We need an M12 inductive proximity sensor: the threaded kind that machine builders put through a bracket to confirm that a metal part, gripper or slide has arrived. They want a longer reach than the usual short-range ones: 5 mm on a 15 × 15 × 1 mm steel plate, holding within 10% from −25 to 70 °C, and 500 switchings a second. They can keep metal 15 mm away from the sensing end. It runs on 10 to 30 V DC, PNP normally open, and feeds 200 mA while losing no more than 2.5 V. It may draw 15 mA itself. A reversed supply or shorted output mustn't kill it. The fitter must see its light from any side.

Outside it's M12 × 1, for bracket holes of 12.2 to 12.7 mm, with two nuts for a 17 mm spanner. Brackets go up to 10 mm thick, and people want 15 mm of adjustment. Nuts get tightened to 15 N·m, and the fitter needs a way to stop the sensor turning while running them up. The rear takes a standard cordset: M12 male, A-coded, four 1 mm pins on a 5 mm circle in an 8.2 mm cup, to IEC 61076-2-101. Pin 1 is plus, 3 is 0 V, 4 is output. Expect 30 N plugging in and out, a 200 N knock on the face and a 100 N sideways tug at the plug end. It lives in coolant and oil, so IP67 with the cordset on. Keep it under 80 mm long and 50 g with nuts, as many ride on grippers.

We'll make 200,000 a year. It's a middle-priced product, so cost counts, but not at the price of returns. We're a sensor maker, and wiring and closing up are done by hand at benches: nobody there should have to line up the electronics to an exact angle.

The designer's answer:

## What the brief fixes

Positions below are in mm from the sensing face.

The hardest electrical demand is reach. The hardest mechanical one is the nuts. With a nut factor of 0.2, 15 N·m gives 15 / (0.2 × 0.012) = 6.2 kN of tension in the body between them. The 100 N tug adds bending there. Everything else must fit inside what the thread leaves.

## Choices that set the layout

| Question | Chosen | Rejected, and why |
|---|---|---|
| Sensing end | Coil ahead of the metal body | Coil inside the body: metal round it adds a standing loss, while a target at 5 mm changes the signal by only about 3% (estimate) |
| Body | Brass | PBT: 6.2 kN gives 155 MPa, above its strength. Aluminium, at about 260 MPa yield, fails with oiled nuts and the tug. Stainless holds but is slower to turn and thread |
| Electronics | One strip, 7 mm wide | Round discs: a 7.5 mm disc has 44 mm² a face, so it takes more than eight, with joints between them, to match one face of the strip |
| Sealing | Resin fill | O-ring at the cap: only 0.56 mm of brass lies outside the cap's seat, and a 0.75 mm groove would nearly cut through the cap's 0.9 mm wall |
| Light | Four windows and a clear sleeve | One window: hidden from most sides. A lit plug rim: the cordset hides it |

## Getting 5 mm out of a 12 mm thread

A ferrite half pot, 7.35 mm across and 4.2 mm long, throws the field forward. It sits on the cap's 0.8 mm floor. Its back is at 5 and the brass starts at 7, so 2 mm separates them.

The coil has 70 turns of 0.1 mm wire. At about 120 µH with 1.2 nF it rings near 420 kHz, so each half of a 500 Hz switching cycle holds about 420 oscillations, enough to smooth the level. Wire size moves the drift with heat, so I ask for ±0.001 mm on the bare wire and accept its price.

A slit copper sleeve keeps stray capacitance off the oscillator. A closed sleeve would be a shorted turn. The trimming resistor lies behind it, so a laser can set each head's range before the barrel goes on.

## The output

A sensing transistor limits output current to about 350 mA, then a timer stops the output and retries. Its resistor is about 0.65 V / 0.35 A = 1.9 Ω, which costs 0.4 V at 200 mA. The series diode against reversed supply and the output transistor share the rest of the 2.5 V. One current sink lights both LEDs and drives the output transistor, which keeps the sensor's own draw down.

## A barrel that survives its nuts

The thread root is about 10.72 mm and the bore 8 mm, leaving 40 mm². With dry nuts that gives 6,200 / 40 = 155 MPa. Thread friction adds about 43 MPa of shear. With a thin bracket well forward, the tug has a lever of about 53 mm: 5,300 N·mm / 83 mm³ = 64 MPa. Together they make about 230 MPa, against a yield near 310 for half-hard free-cutting brass. But the sensor lives in oil and must take 15 N·m, and oiled threads, with a nut factor of about 0.15, raise the tension to 8.3 kN: 8,300 / 40 = 208 MPa, plus 64 from the tug, makes about 285 with the thread's shear. An 8.5 mm bore would give leads and resin more room but leave only 33.5 mm² of brass: 249 MPa, which with 73 from the tug passes yield. As 285 is only 8% under yield, the barrel can't be released until it has held oiled nuts at 15 N·m with the tug.

This applies between 11 and 48. Ahead of 11 the cap's seat opens the bore to 9.6 mm and the area falls to about 18 mm². Oiled nuts would give 8,300 / 18 = 460 MPa there, past yield, and nothing on the barrel stops a nut from going that far, so the fitting instructions must keep both behind 11. From 48 the spanner flats interrupt the thread. The 37 mm between takes two 4 mm nuts, a 10 mm bracket and 19 mm of adjustment.

The flats are 10.5 mm across, just under the thread root. They hold the sensor while the nuts are run up; they bear about 6 N·m (estimate). Full torque goes from nut to nut, with two spanners.

## Light at any angle

One LED sits on each face of the board, level with the windows at 57.6. The clear sleeve spreads their light and shuts the 3 mm windows, with at least 1.2 mm of tight land on either side. The board ends in a 3 mm tongue, whose corners pass the pins by about 0.45 mm at any angle. Flexible leads take up the rest, so the head needs no alignment.

## Closing it without gaskets

Cap, sleeve and plug insert each have an unbroken band, 0.08 mm tight in the brass, that holds liquid resin in. Clear epoxy enters through a 1.5 mm inlet in one flat, under vacuum. The cured stub is cut flush, and as the flat lies below the thread root, nuts pass over it.

## Materials and processes at 200,000 a year

| Piece | Material | Process | What it asks of the shape |
|---|---|---|---|
| Barrel | C360 brass, nickel plated | Turned from tube; milled, drilled | Seats bored from their own ends; neck as thread run-out |
| Nuts, 2 | C360 brass, nickel plated | Turned from hexagon bar | Stock size across flats |
| Cap | PBT-GF30 | Injection moulded | Even wall, draft, gate in a dimple |
| Core | MnZn ferrite | Pressed and fired | No undercut along the axis; play all round |
| Spool | PA6 | Injection moulded | Slots along the mould's pull |
| Coil | Enamelled copper | Wound | Room for the leads |
| Board | FR4 | Etched, placed, reflowed | Parts kept clear of the edges |
| Shield | Copper foil, 0.1 mm | Stamped and curled | One thickness, open seam |
| Light guide | PEI | Injection moulded | No seam across the sealing lands |
| Plug insert | PA6 | Injection moulded | Key, lug and holes along the pull |
| Pins, 4 | C260 brass, gold plated | Cold headed | Ductile brass, small collar |
| Head potting, filling | Epoxy | Poured and cured | Tight rooms |

Wire, electronic parts, tube, bar and resin are bought.

## Building from both ends

1. Wind the coil, seat it in the core, glue in the board and solder the coil leads.
2. Fit and solder the shield. Put the head in the cap, pot and cure it.
3. Solder the plug leads to the board and laser trim the head against a target, in a short brass ring that acts as the barrel.
4. Press the light guide in from the rear and the head in from the front.
5. Press the pins into the insert, solder the leads outside the barrel, fold the slack under the board and press the insert home.
6. Fill under vacuum, cure, trim the stub, test and pack with two nuts.

## Check against the brief

| Target | Verdict |
|---|---|
| 5 mm range, within 10% from −25 to 70 °C | To be tested. Estimated drift is −2 to +10%, so nothing is spare at the top; if heads go over, the thermistor's network on the board must be reworked |
| 500 switchings a second | To be tested |
| 10 to 30 V; 200 mA with 2.5 V lost; 15 mA own draw | To be tested; designed for under 2 V and 10 mA |
| Reversed supply, shorted output | To be tested |
| Light seen from any side | Four windows at 90°; evenness to be tested |
| M12 thread, 17 mm nuts, A-coded plug | Met as drawn: the 12 mm thread passes a 12.2 mm hole, the 17 mm nuts cover a 12.7 mm one, and four 1 mm pins stand on a 5 mm circle in an 8.2 mm cup |
| 15 N·m; 10 mm bracket; 15 mm adjustment | Met by calculation with both nuts between 11 and 48: about 220 MPa with oiled nuts, against a yield near 310, and 19 mm of adjustment, or just 15 if the front nut too stays 15 mm from the sensing face |
| Held while nuts are run up | Met by the flats, with an adjustable or 11 mm spanner, but not for full torque |
| 30 N plugging | To be tested. Push puts about 2.5 MPa on the insert's rim, but the pins rely on their grip and the resin; pull relies on press band and resin |
| 200 N knock | To be tested. The cap's shoulder takes about 11 MPa when the knock is central and about 35 at the edge, but the thin floor and the brittle ferrite behind it are unproven |
| 100 N tug | Not shown yet: about 285 MPa with oiled nuts at full torque is only 8% under yield, and the nut factor is assumed. To be tested before release; if the barrel yields, it must change to cold-worked stainless, as annealed stainless yields sooner than this brass |
| IP67 | To be tested; resin must stay bonded to three plastics through heat and cold. IP67 doesn't cover coolant and oil, so sealing must also be tested after soaking in both |
| Under 80 mm and 50 g | Length met, 71 mm; mass about 44 g, to be weighed |
| No exact angle at the bench | Met for the electronics; a lug sets the plug |
| Middle price | Not costed; close-tolerance wire and two resin cures are the costs to watch |

A filled sensor can't be repaired. It is unplugged and replaced whole.

design.py (build123d, millimetres) builds the pieces and their assembly, and ends with product, the parts list, where each made piece names the folder of its shop programs. Its other words: joins: how the copies of a body hold; after: joints that move first; order: each copy with the way it comes from, and how far; show: about six seconds of the product at work; along: threaded on before the wire is fixed; beside: lies by the product; in_place: wound, tied or threaded where it sits; yearly: how many are made in a year; spec: the ratings, loads, sizes and flows of such a product; harnesses: wires and cables with their ends, holds and runs, cut to length.

FILE: design.py
"""M12 non-flush inductive proximity sensor, 5 mm range, PNP normally open, with an M12 plug and two nuts.

The sensor's pieces are built along z, with z = 0 in the sensing face, and the upper flat and the plug's key toward +x.
"""
from math import radians, tan

from build123d import *


DRAFT, INNER_R = 0.5, 0.2  # of the mouldings
PRESS, PRESS_LEAD = 0.08, 0.3  # cap, guide and insert in the brass: tight on the diameter, all round a band without draft

# Barrel: mounting thread M12 x 1 (IEC 60947-5-2), plug thread M12 x 1 (IEC 61076-2-101)
THREAD_D, PITCH, NECK_D = 12, 1, 10.6
BARREL_START, THREAD_END, NECK_END, PLUG_THREAD_END, BARREL_END = 7, 56, 63, 68, 70
FLATS_AF, FLATS_START = 10.5, 48  # below the thread's root
MARK_D, MARK_Z = 0.5, 51.5
WINDOW_D, WINDOW_Z, WINDOWS = 3, 57.6, 4
INLET_D = 1.5  # for the filling, in the lower flat
BORE_D, CAP_SEAT_D, GUIDE_SEAT_D, PLUG_SEAT_D, SEAT_LEAD = 8, 9.6, 9, 9.5, 0.15
NOTCH_W, NOTCH_DEPTH = 2, 1.5

# Nut M12 x 1
NUT_AF, NUT_T, NUT_CHAMFER_ANGLE, NUT_SINK = 17, 4, 45, 0.2

# Cap
CAP_D, CAP_EDGE = 9.3, 0.2
DIMPLE_D, DIMPLE_DEPTH, DIMPLE_SLOPE, PIP_D, PIP_SUNK = 1.2, 0.25, 15, 0.5, 0.05
CAP_L, CAP_WALL = 11, 0.8
RIBS, RIB_W, RIB_END = 6, 0.6, 5

# Core, a half pot with a groove across its back, and its spool and coil
CORE_D, CORE_H, CORE_EDGE, CORE_PLAY = 7.35, 4.2, 0.15, 0.2
GROOVE_W, GROOVE_DEPTH = 0.9, 0.6
CAVITY_D, CAVITY_DEPTH, POST_D, CORE_HOLE_D = 5.8, 2.8, 3, 1.4
LEAD_SLOT_W, LEAD_SLOT_R, LEAD_SLOT_CORNER = 1.8, 2.3, 0.3
SPOOL_D, SPOOL_L, SPOOL_WALL = 5.6, 2.6, 0.45
COIL_D, TURNS, WIRE_D = 5.4, 70, 0.1
CORE_BACK = CAP_WALL + CORE_H
SPOOL_START = CAP_WALL + CAVITY_DEPTH - SPOOL_L
HUB_D = POST_D + CORE_PLAY + 2 * SPOOL_WALL

# Board: x runs from the floor of the core's groove. Its tongue clears the pins at any angle of the head
BOARD_L, BOARD_W, BOARD_T = 55, 7, 0.8
TAPER_AT, TONGUE_AT, TONGUE_W = 49.7, 53, 3
BOARD_EDGE = [(0, BOARD_W / 2), (TAPER_AT, BOARD_W / 2), (TONGUE_AT, TONGUE_W / 2), (BOARD_L, TONGUE_W / 2)]
BOARD_OUTLINE = [(x, -y) for x, y in BOARD_EDGE] + BOARD_EDGE[::-1]
BOARD_START = CORE_BACK - GROOVE_DEPTH
BOARD = Plane(origin=(0, -BOARD_T / 2, BOARD_START), x_dir=(0, 0, 1), z_dir=(0, 1, 0)).location
HEAD = Rot(0, 0, -45)  # the LEDs look between the windows, set by eye
LEAD_PAD_AT, LEAD_PAD_PITCH = 2.6, 2
PLUG_PAD_AT, PLUG_PAD_PITCH = 49.2, 1.3
LED_AT = WINDOW_Z - BOARD_START
PACKAGES = {  # length, width and height with the solder; then x, y and turn of each part
    "0402": ((1.6, 0.7, 0.6), {
        "C2": (11.8, -1.9, 0), "C3": (12, 1.8, 0), "C4": (7.4, -0.8, 270), "C5": (17, -0.3, 90), "C6": (19, 1.8, 0),
        "C7": (22, 1.8, 180), "C9": (31, 0.5, 90), "C10": (26.1, 1.1, 90),
        "R1": (6.6, 0.6, 270), "R2": (9.8, -1.9, 0), "R3": (14, -0.3, 180), "R5": (8.6, -0.8, 270),
        "R6": (26.8, -1.9, 0), "R7": (14.5, 1.8, 180), "R8": (22.4, 0.1, 270), "R10": (24.8, -1.8, 0), "R11": (24.8, -0.7, 180),
        "R12": (29.4, -1.9, 180), "R13": (44.9, 1.3, 270), "R15": (35.4, -2.05, 0), "R16": (32.5, -0.95, 180),
        "R17": (37.6, -1.1, 90), "R18": (32, 0.5, 90), "RT1": (16, -0.3, 180)}),
    "0603": ((2.5, 1, 0.9), {
        "C1": (5.2, 0, 90), "C8": (32.4, 1.2, 180), "D2": (LED_AT, 0, 180),
        "D3": (LED_AT, 0, 0), "R4": (24.9, -1.9, 0), "R9": (28.6, 0.2, 180)}),
    "0805": ((2.9, 1.4, 0.8), {"R14": (39.1, 0.9, 270)}),
    "SC-70": ((2.7, 2.2, 1.2), {
        "Q1": (14.7, -0.5, 0), "Q2": (25.2, 1.2, 0), "Q3": (32.4, -1, 0),
        "Q5": (36.2, 1.2, 180), "U1": (9.3, 0.6, 0), "U2": (19.6, -1, 180), "U3": (28.4, 0, 180)}),
    "SOT-23": ((3.4, 2.9, 1.2), {"Q4": (42.2, -0.4, 0)}),
    "SOD-523": ((2, 0.9, 1.2), {"D1": (28.5, 1.8, 0), "D4": (35.6, -0.85, 180), "D8": (35.2, -0.95, 0)}),
    "SOD-123F": ((3.9, 1.8, 1.7), {"D5": (47.9, 1.8, 0), "D6": (48.2, -0.6, 0), "D7": (35.5, 1.5, 0)}),
}
UNDERSIDE = ("C4", "C9", "C10", "D3", "D7", "D8", "R3", "R4", "R5", "R16", "R18", "RT1", "U3")

# Shield and potting
SHIELD_L, SHIELD_R, SHIELD_WRAP = 18, 3.6, 325
FOIL, SHIELD_FLANGE, SHIELD_LIP = 0.1, 1.3, 0.3
TAB_L, TAB_W = 2.5, 1
SHIELD_END, FLANGE_EDGE = CORE_BACK + SHIELD_L, SHIELD_R - FOIL - SHIELD_FLANGE
HEAD_POTTING_END = 8  # the cap's press band begins here, where its wall can give

# Plug: M12 male, A-coded, four pins (IEC 61076-2-101)
RIM_D, RIM_T, RIM_EDGE = NECK_D, 1, 0.2
CUP_D, CUP_DEPTH, FLOOR_T = 8.2, 9, 1
KEY_W, KEY_R = 1.4, 3.05
INSERT_BAND, LUG_PLAY = 2.8, 0.1
PIN_D, PIN_CIRCLE, PIN_OUT, PIN_CHAMFER, PIN_GRIP = 1, 5, 6, 0.25, 0.03
PIN_TAIL, COLLAR_D, COLLAR_T = 1.5, 1.6, 0.5
LENGTH = BARREL_END + RIM_T
CUP_FLOOR = LENGTH - CUP_DEPTH
INSERT_START = CUP_FLOOR - FLOOR_T
PIN_START = INSERT_START - COLLAR_T - PIN_TAIL
PIN_PLACES = PolarLocations(PIN_CIRCLE / 2, 4, -45).locations

# Leads from the board to pins 1, 4 and 3: their slack lies in a loop under the board
PLUG_LEADS = {1: ("VIN", "brown"), 4: ("OUT", "black"), 3: ("GND", "blue")}
LOOP = [(0, -1.2, BOARD_START + PLUG_PAD_AT), (1.8, -1.6, 46.5), (0, -1.9, 43.5), (-1.8, -2.1, 46.5), (0, -2.3, 52)]
LOOP_L, LOOP_ROOM, BRANCH_ROOM = 21, 2, 1.5
FORK = Vector(LOOP[-1])

# Light guide
GUIDE_START, GUIDE_END, GUIDE_BORE = 54.5, 60.5, 6.8

ROLL = 36
SENSOR = Pos(0, 0, THREAD_D / 2) * Rot(ROLL, 0, 0) * Rot(0, 90, 0) * Rot(0, 0, 180)
NEAR_NUT = Pos(32.8, -16.1, 0) * Rot(0, 0, -53)
FAR_NUT = Pos(35.3, 16.8, NUT_T) * Rot(0, 0, -6) * Rot(180, 0, 0)

ON_BASE = (Align.CENTER, Align.CENTER, Align.MIN)


def taper(length):
    """What the draft adds to a radius over this length."""
    return length * tan(radians(DRAFT))


def make_barrel():
    crest, neck, bore = THREAD_D / 2, NECK_D / 2, BORE_D / 2
    cap, guide, plug = CAP_SEAT_D / 2, GUIDE_SEAT_D / 2, PLUG_SEAT_D / 2
    step = crest - neck
    with BuildPart() as barrel:
        with BuildSketch(Plane.XZ):
            Polygon((neck, BARREL_START), (crest, BARREL_START + step), (crest, THREAD_END - step), (neck, THREAD_END),
                    (neck, NECK_END), (crest, NECK_END + step), (crest, PLUG_THREAD_END - step), (neck, PLUG_THREAD_END),
                    (neck, BARREL_END), (plug + SEAT_LEAD, BARREL_END), (plug, BARREL_END - SEAT_LEAD), (plug, GUIDE_END),
                    (guide + SEAT_LEAD, GUIDE_END), (guide, GUIDE_END - SEAT_LEAD), (guide, GUIDE_START), (bore, GUIDE_START),
                    (bore, CAP_L), (cap, CAP_L), (cap, BARREL_START + SEAT_LEAD), (cap + SEAT_LEAD, BARREL_START), align=None)
        revolve(axis=Axis.Z)
        # Spanner flats that run out into the windows, with a centre mark on one
        with PolarLocations(FLATS_AF / 2, 2), Locations((0, 0, FLATS_START)):
            Box(crest, THREAD_D, WINDOW_Z - FLATS_START, align=(Align.MIN, Align.CENTER, Align.MIN), mode=Mode.SUBTRACT)
        with Locations(Pos(FLATS_AF / 2, 0, MARK_Z) * Rot(0, -90, 0)):
            Cone(MARK_D / 2, 0, MARK_D / 2, align=ON_BASE, mode=Mode.SUBTRACT)
        # Resin inlet in the other
        with Locations(Pos(-FLATS_AF / 2, 0, MARK_Z) * Rot(0, -90, 0)):
            Hole(INLET_D / 2, neck / 2)
        # Indicator windows
        with PolarLocations(neck, WINDOWS), Locations(Pos(0, 0, WINDOW_Z) * Rot(0, 90, 0)):
            Hole(WINDOW_D / 2, neck / 2)
        # Notch for the insert's lug
        with BuildSketch(Plane.YZ), Locations((0, BARREL_END)):
            SlotOverall(2 * NOTCH_DEPTH, NOTCH_W, rotation=90)
        extrude(amount=-crest, mode=Mode.SUBTRACT)
    return barrel.part


def make_nut():
    bore, face, outside = THREAD_D / 2, NUT_AF / 2, NUT_AF / 2 + NUT_T / 2
    with BuildPart() as nut:
        with BuildSketch():
            RegularPolygon(face, 6, major_radius=False)
        extrude(amount=NUT_T)
        # Countersunk thread; the corners are chamfered on one face only
        with BuildSketch(Plane.XZ):
            Polygon((bore + NUT_SINK, 0), (outside, 0), (outside, NUT_T - (outside - face) * tan(radians(NUT_CHAMFER_ANGLE))), (face, NUT_T),
                    (bore + NUT_SINK, NUT_T), (bore, NUT_T - NUT_SINK), (bore, NUT_SINK), align=None)
        revolve(axis=Axis.Z, mode=Mode.INTERSECT)
    return nut.part


def make_cap():
    outer, inner, band = CAP_D / 2, CAP_D / 2 - CAP_WALL, (CAP_SEAT_D + PRESS) / 2
    with BuildPart() as cap:
        with BuildSketch(Plane.XZ) as section:
            Polygon((0, 0), (outer, 0), (outer + taper(BARREL_START), BARREL_START), (band, HEAD_POTTING_END), (band, CAP_L - PRESS_LEAD),
                    (band - PRESS_LEAD / 2, CAP_L), (inner + taper(CAP_L), CAP_L), (inner + taper(CAP_WALL), CAP_WALL), (0, CAP_WALL), align=None)
            fillet(section.vertices().sort_by_distance((inner, CAP_WALL))[0], INNER_R)
            fillet(section.vertices().sort_by_distance((outer, 0))[0], CAP_EDGE)
        revolve(axis=Axis.Z)
        # Dimple, with the gate's pip sunk in it
        with BuildSketch():
            Circle(DIMPLE_D / 2)
        extrude(amount=DIMPLE_DEPTH, taper=DIMPLE_SLOPE, mode=Mode.SUBTRACT)
        with BuildSketch(Plane.XY.offset(PIP_SUNK)):
            Circle(PIP_D / 2)
        extrude(amount=DIMPLE_DEPTH, taper=-DIMPLE_SLOPE)
        # Ribs centre the core and leave paths for the resin
        with BuildSketch(Plane.XY.offset(CAP_WALL)), PolarLocations((CORE_D + CORE_PLAY + RIB_W) / 2, RIBS):
            Circle(RIB_W / 2)
        extrude(amount=RIB_END - CAP_WALL, taper=DRAFT)
    return cap.part


def lead_slots():
    """Two slots across the rims of core and spool, for the coil's leads and the resin."""
    with BuildSketch() as slots, PolarLocations(LEAD_SLOT_R, 2, 90):
        RectangleRounded(CORE_D, LEAD_SLOT_W, LEAD_SLOT_CORNER, align=(Align.MIN, Align.CENTER))
    return slots.sketch


def make_core():
    front = Plane.XY.offset(CAP_WALL)
    with BuildPart() as core:
        with Locations(front):
            Cylinder(CORE_D / 2, CORE_H, align=ON_BASE)
        chamfer(core.edges().filter_by(GeomType.CIRCLE), CORE_EDGE)
        with BuildSketch(front):
            Circle(CAVITY_D / 2)
            Circle(POST_D / 2, mode=Mode.SUBTRACT)
        extrude(amount=CAVITY_DEPTH, mode=Mode.SUBTRACT)
        with BuildSketch(front):
            Circle(CORE_HOLE_D / 2)
            add(lead_slots())
        extrude(amount=CORE_H, mode=Mode.SUBTRACT)
        # The groove centres the board and holds it square
        with Locations((0, 0, BOARD_START)):
            Box(2 * CORE_D, GROOVE_W, GROOVE_DEPTH, align=ON_BASE, mode=Mode.SUBTRACT)
    return core.part


def make_spool():
    front = Plane.XY.offset(SPOOL_START)
    with BuildPart() as spool:
        with Locations(front):
            Cylinder(HUB_D / 2, SPOOL_L, align=ON_BASE)
        with BuildSketch(front, front.offset(SPOOL_L - SPOOL_WALL)):
            Circle(SPOOL_D / 2)
            add(lead_slots(), mode=Mode.SUBTRACT)
        extrude(amount=SPOOL_WALL)
        Hole((POST_D + CORE_PLAY) / 2)
    return spool.part


def make_coil():
    with BuildPart() as coil:
        with BuildSketch(Plane.XY.offset(SPOOL_START + SPOOL_WALL)):
            Circle(COIL_D / 2)
            Circle(HUB_D / 2, mode=Mode.SUBTRACT)
        extrude(amount=SPOOL_L - 2 * SPOOL_WALL)
    return coil.part


def make_board():
    with BuildPart() as board:
        with BuildSketch():
            Polygon(*BOARD_OUTLINE, align=None)
        extrude(amount=BOARD_T)
    return board.part


def make_shield():
    """A slit sleeve round the oscillator. Its flange hooks under the board's edge and stops on the core."""
    with BuildPart() as shield:
        with BuildSketch(Plane.XY.offset(CORE_BACK)):
            with BuildLine():
                FilletPolyline((FLANGE_EDGE, -BOARD_T / 2), (SHIELD_R, -BOARD_T / 2), (SHIELD_R, 0), radius=FOIL)
                sleeve = CenterArc((0, 0), SHIELD_R, 0, SHIELD_WRAP)
                PolarLine(sleeve @ 1, SHIELD_LIP, direction=sleeve % 1)
                offset(amount=FOIL, side=Side.RIGHT)
            make_face()
        extrude(amount=SHIELD_L)
        # Tab behind the sleeve, soldered to 0 V in the open
        with Locations((FLANGE_EDGE, -BOARD_T / 2, SHIELD_END)):
            Box(TAB_W, FOIL, TAB_L, align=(Align.MIN, Align.MAX, Align.MIN))
    return shield.part


def make_light_guide():
    """A clear sleeve that shuts the windows, carries the LEDs' light to them and centres the board's tail."""
    band, bore = (GUIDE_SEAT_D + PRESS) / 2, GUIDE_BORE / 2
    with BuildPart() as guide:
        with BuildSketch(Plane.XZ):
            Polygon((bore + PRESS_LEAD / 2, GUIDE_START), (band - PRESS_LEAD / 2, GUIDE_START), (band, GUIDE_START + PRESS_LEAD), (band, GUIDE_END),
                    (bore - taper(GUIDE_END - GUIDE_START), GUIDE_END), (bore, GUIDE_START + PRESS_LEAD), align=None)
        revolve(axis=Axis.Z)
    return guide.part


def make_plug_insert():
    body, cup, band = (PLUG_SEAT_D + PRESS) / 2, CUP_D / 2, BARREL_END - INSERT_BAND
    nose = body - taper(band - INSERT_START)
    with BuildPart() as insert:
        with BuildSketch(Plane.XZ) as section:
            Polygon((0, INSERT_START), (nose - PRESS_LEAD / 2, INSERT_START), (nose, INSERT_START + PRESS_LEAD), (body, band), (body, BARREL_END),
                    (RIM_D / 2, BARREL_END), (RIM_D / 2, LENGTH), (cup + taper(CUP_DEPTH), LENGTH), (cup, CUP_FLOOR), (0, CUP_FLOOR), align=None)
            fillet(section.vertices().sort_by_distance((cup, CUP_FLOOR))[0], INNER_R)
            fillet(section.vertices().group_by(Axis.Y)[-1], RIM_EDGE)
        revolve(axis=Axis.Z)
        # A-coding key, between pins 1 and 2
        with BuildSketch(Plane.XY.offset(CUP_FLOOR)), Locations((KEY_R + KEY_W / 2, 0)):
            Circle(KEY_W / 2)
            Rectangle(KEY_W / 2, KEY_W, align=(Align.MIN, Align.CENTER))
        extrude(amount=CUP_DEPTH - RIM_T, taper=DRAFT)
        # Lug under the rim, against turning
        with BuildPart():
            with BuildSketch(Plane.YZ.offset(-(cup + body) / 2)), Locations((0, BARREL_END)):
                SlotOverall(2 * NOTCH_DEPTH - LUG_PLAY, NOTCH_W - LUG_PLAY, rotation=90)
            extrude(amount=-cup)
            Cylinder((NECK_D - LUG_PLAY) / 2, BARREL_END, align=ON_BASE, mode=Mode.INTERSECT)
        # Pin holes
        with Locations((0, 0, CUP_FLOOR)), Locations(*PIN_PLACES):
            Hole((PIN_D - PIN_GRIP) / 2, FLOOR_T)
    return insert.part


def make_pin():
    """A round contact, pressed through the insert's floor up to its collar. A lead is soldered to its tail."""
    with BuildPart() as pin:
        with Locations((0, 0, PIN_START)):
            Cylinder(PIN_D / 2, CUP_FLOOR + PIN_OUT - PIN_START, align=ON_BASE)
        chamfer(pin.edges().sort_by(Axis.Z)[-1], PIN_CHAMFER)
        with Locations((0, 0, INSERT_START - COLLAR_T)):
            Cylinder(COLLAR_D / 2, COLLAR_T, align=ON_BASE)
    return pin.part


def make_head_potting():
    """Epoxy in the cap, round core, coil and the board's nose."""
    with BuildPart() as potting:
        with Locations((0, 0, CAP_WALL)):
            Cylinder((CAP_D - CAP_WALL) / 2, HEAD_POTTING_END - CAP_WALL, align=ON_BASE)
        add([make_cap(), make_core(), make_spool(), make_coil(), BOARD * make_board(), make_shield()], mode=Mode.SUBTRACT)
    return potting.part


def pin_tail(number):
    """Where a lead meets its pin, in the head's frame."""
    return (HEAD.inverse() * PIN_PLACES[number - 1] * Pos(0, 0, PIN_START)).position


def lead_rooms():
    """The room that the plug's leads take: the two halves of their loop, and a branch to each pin."""
    # Envelopes, like those of the board's parts: the poured resin closes round the wires themselves
    runs = [(Edge.make_spline(LOOP[:3], [(0, 0, -1), (-1, 0, 0)]), LOOP_ROOM), (Edge.make_spline(LOOP[2:], [(-1, 0, 0), (0, 0, 1)]), LOOP_ROOM)]
    runs += [(Edge.make_line(FORK + (pin_tail(n).X / 8, 0, -0.5), pin_tail(n)), BRANCH_ROOM) for n in PLUG_LEADS]
    return [HEAD * Solid.sweep(Face(Wire.make_circle(d / 2, Plane(run @ 0, z_dir=run % 0))), run) for run, d in runs]


def make_filling():
    """Clear epoxy in the barrel, round the board, its parts, the leads and the pins' tails. Its stub in the inlet is cut off flush."""
    with BuildPart() as filling:
        with Locations((0, 0, HEAD_POTTING_END)):
            Cylinder(BORE_D / 2, GUIDE_END - HEAD_POTTING_END, align=ON_BASE)
        with Locations((0, 0, GUIDE_END)):
            Cylinder(PLUG_SEAT_D / 2, INSERT_START - GUIDE_END, align=ON_BASE)
        with BuildSketch(Plane.YZ), Locations((0, MARK_Z)):
            Circle(INLET_D / 2)
        extrude(amount=-FLATS_AF / 2)
        add([make_cap(), HEAD * BOARD * make_board(), HEAD * make_shield(), make_light_guide()], mode=Mode.SUBTRACT)
        for size, parts in PACKAGES.values():
            with Locations(*[HEAD * BOARD * Pos(x, y, -size[2] if name in UNDERSIDE else BOARD_T) * Rot(0, 0, turn) for name, (x, y, turn) in parts.items()]):
                Box(*size, align=ON_BASE, mode=Mode.SUBTRACT)
        with Locations(*PIN_PLACES):
            add(make_pin(), mode=Mode.SUBTRACT)
        for room in lead_rooms():
            add(room, mode=Mode.SUBTRACT)
    return filling.part


def point(x, y, z):
    """A point of the head's frame, in the product's frame."""
    return list((SENSOR * HEAD * Pos(x, y, z)).position)


def way(x, y, z):
    """A direction of the head's frame, in the product's frame."""
    return list(Vector(point(x, y, z)) - SENSOR.position)


if __name__ == "__main__":
    nut, pin = make_nut(), make_pin()
    assembly = Compound(children=[
        SENSOR * make_barrel(),  # Barrel-1
        SENSOR * HEAD * make_cap(),  # Cap-1
        SENSOR * HEAD * make_core(),  # Core-1
        SENSOR * HEAD * make_spool(),  # Spool-1
        SENSOR * HEAD * make_coil(),  # Coil-1
        SENSOR * HEAD * BOARD * make_board(),  # Board-1
        SENSOR * HEAD * make_shield(),  # Shield-1
        SENSOR * make_light_guide(),  # Light guide-1
        SENSOR * make_plug_insert(),  # Plug insert-1
        *[SENSOR * place * pin for place in PIN_PLACES],  # Pin
        SENSOR * HEAD * make_head_potting(),  # Head potting-1
        SENSOR * make_filling(),  # Filling-1
        NEAR_NUT * nut,  # Nut-1
        FAR_NUT * nut,  # Nut-2
    ])

PINS = [f"Pin-{n}" for n in range(1, len(PIN_PLACES) + 1)]
FRONT, REAR = way(0, 0, -1), way(0, 0, 1)

product = {
    "name": "M12 inductive proximity sensor",
    "yearly": 200000,
    "pieces": {
        "Barrel": {"folder": "barrel", "material": "brass C360", "finish": "nickel"},
        "Nut": {"folder": "nut", "material": "brass C360", "finish": "nickel"},
        "Cap": {"folder": "cap", "material": "PBT-GF30", "finish": "black plastic"},
        "Core": {"folder": "core", "material": "ceramic ferrite MnZn", "finish": "dark grey ceramic"},
        "Spool": {"folder": "spool", "material": "PA6", "finish": "white plastic"},
        "Coil": {"folder": "coil", "material": "copper winding", "finish": "copper"},
        "Board": {"folder": "board", "material": "FR4", "finish": "green plastic"},
        "Shield": {"folder": "shield", "material": "copper", "finish": "copper"},
        "Light guide": {"folder": "light_guide", "material": "PEI", "finish": "clear"},  # clear with an amber tint
        "Plug insert": {"folder": "plug_insert", "material": "PA6", "finish": "white plastic"},
        "Pin": {"folder": "pin", "material": "brass C260", "finish": "gold"},
        "Head potting": {"folder": "head_potting", "material": "cast epoxy", "finish": "black plastic"},
        "Filling": {"folder": "filling", "material": "cast epoxy", "finish": "clear"},
    },
    "joins": [
        ["Coil-1", "Spool-1", "glue"],  # wound on tight, and bonded only when the head is potted
        ["Spool-1", "Core-1", "glue"],
        ["Board-1", "Core-1", "glue"],
        ["Shield-1", "Board-1", "solder"],
        *[["Head potting-1", copy, "glue"] for copy in ("Cap-1", "Core-1", "Spool-1", "Coil-1", "Board-1", "Shield-1")],
        # The unbroken press bands hold the resin in until it cures; in use the filling holds and seals these pieces as well.
        *[[copy, "Barrel-1", "press"] for copy in ("Cap-1", "Light guide-1", "Plug insert-1")],
        *[[copy, "Plug insert-1", "press"] for copy in PINS],
        *[["Filling-1", copy, "glue"] for copy in ("Barrel-1", "Cap-1", "Head potting-1", "Board-1", "Shield-1", "Light guide-1", "Plug insert-1", *PINS)],
    ],
    "harnesses": [{
        "name": "Coil leads", "after": "Board-1",
        "ends": {"coil": {"on": "Coil-1", "by": "lead", "at": point(0, COIL_D / 2, SPOOL_START + SPOOL_L / 2),
                          "out": way(0, 0.4, 1), "row": way(1, 0, 0), "pitch": 0.5},
                 "pads": {"board": "Board-1", "ref": "L1", "out": way(0, 1, -0.8)}},
        "runs": [["coil", 5, "pads"]],
        "wires": [[net, f"coil.{n}", f"pads.{n}", "AWG38 enamel copper", 0.003] for n, net in ((1, "TANK"), (2, "MID"))],
    }, {
        # Soldered to the pins while the plug stands outside the barrel; the slack folds into a loop under the board.
        "name": "Plug leads", "after": "@head",
        "ends": {"pads": {"board": "Board-1", "ref": "J1", "out": way(0, -0.5, -1)},
                 **{f"pin{n}": {"on": f"Pin-{n}", "by": "solder", "at": point(*pin_tail(n)), "out": way(*(FORK - pin_tail(n)))} for n in PLUG_LEADS}},
        "holds": {"fork": {"at": point(*FORK), "along": REAR}},
        "runs": [["pads", LOOP_L, *[point(*p) for p in LOOP[1:-1]], "fork"], *[["fork", round((FORK - pin_tail(n)).length - 1, 1), f"pin{n}"] for n in PLUG_LEADS]],
        "wires": [[net, f"pads.{pad}", f"pin{n}.1", f"AWG32 {colour}", 0.21] for pad, (n, (net, colour)) in enumerate(PLUG_LEADS.items(), 1)],
    }],
    "order": [
        {"put": ["Barrel-1"]},
        {"put": ["Light guide-1"], "from": REAR, "travel": 18},
        # The head is potted with the board's tail held on the axis, then trimmed in a short brass ring that stands for the barrel.
        {"group": "head", "steps": [
            {"put": ["Core-1"]},
            {"group": "winding", "steps": [{"put": ["Spool-1"]}, {"put": ["Coil-1"], "in_place": "wound"}]},
            {"put": ["@winding"], "from": FRONT, "travel": 8},
            {"put": ["Board-1"], "from": REAR, "travel": 5},
            {"put": ["Shield-1"], "from": REAR, "travel": BOARD_L},
            {"put": ["Cap-1"], "from": FRONT, "travel": 20},
            {"put": ["Head potting-1"], "in_place": "poured"},
        ]},
        {"put": ["@head"], "from": FRONT, "travel": LENGTH},
        {"group": "plug", "steps": [{"put": ["Plug insert-1"]}, {"put": PINS, "from": FRONT, "travel": 10}]},
        {"put": ["@plug"], "from": REAR, "travel": 13},
        {"put": ["Filling-1"], "in_place": "poured"},
        {"put": ["Nut-1", "Nut-2"], "from": [0, 0, 1], "travel": 15},
    ],
    "beside": ["Nut-1", "Nut-2"],
    "show": [{"light": lit, "seconds": 1.5} for lit in (False, True, False, True)],
    "spec": {
        "volts": 24, "watts": 0.24,  # its own 10 mA at most; the load of 200 mA is outside
        "ip": 67,  # with a cordset screwed on
        "grams": 44, "size": [LENGTH, None, THREAD_D],  # the mass, with both nuts, is an estimate
        "mates": [["Barrel-1", "sensor M12"], ["Barrel-1", "M12 male", point(0, 0, LENGTH), REAR], ["Nut-1", "M12x1"], ["Nut-2", "M12x1"]],
        # Plugging in and out, a knock on the face, and a tug across the cordset
        "loads": [*[{"on": "Plug insert-1", "newtons": 30, "way": to} for to in (FRONT, REAR)],
                  {"on": "Cap-1", "newtons": 200, "way": REAR, "at": point(0, CAP_D / 4, 0)},
                  {"on": "Barrel-1", "newtons": 100, "way": way(0, -1, 0), "at": point(0, NECK_D / 2, BARREL_END)}],
    },
}
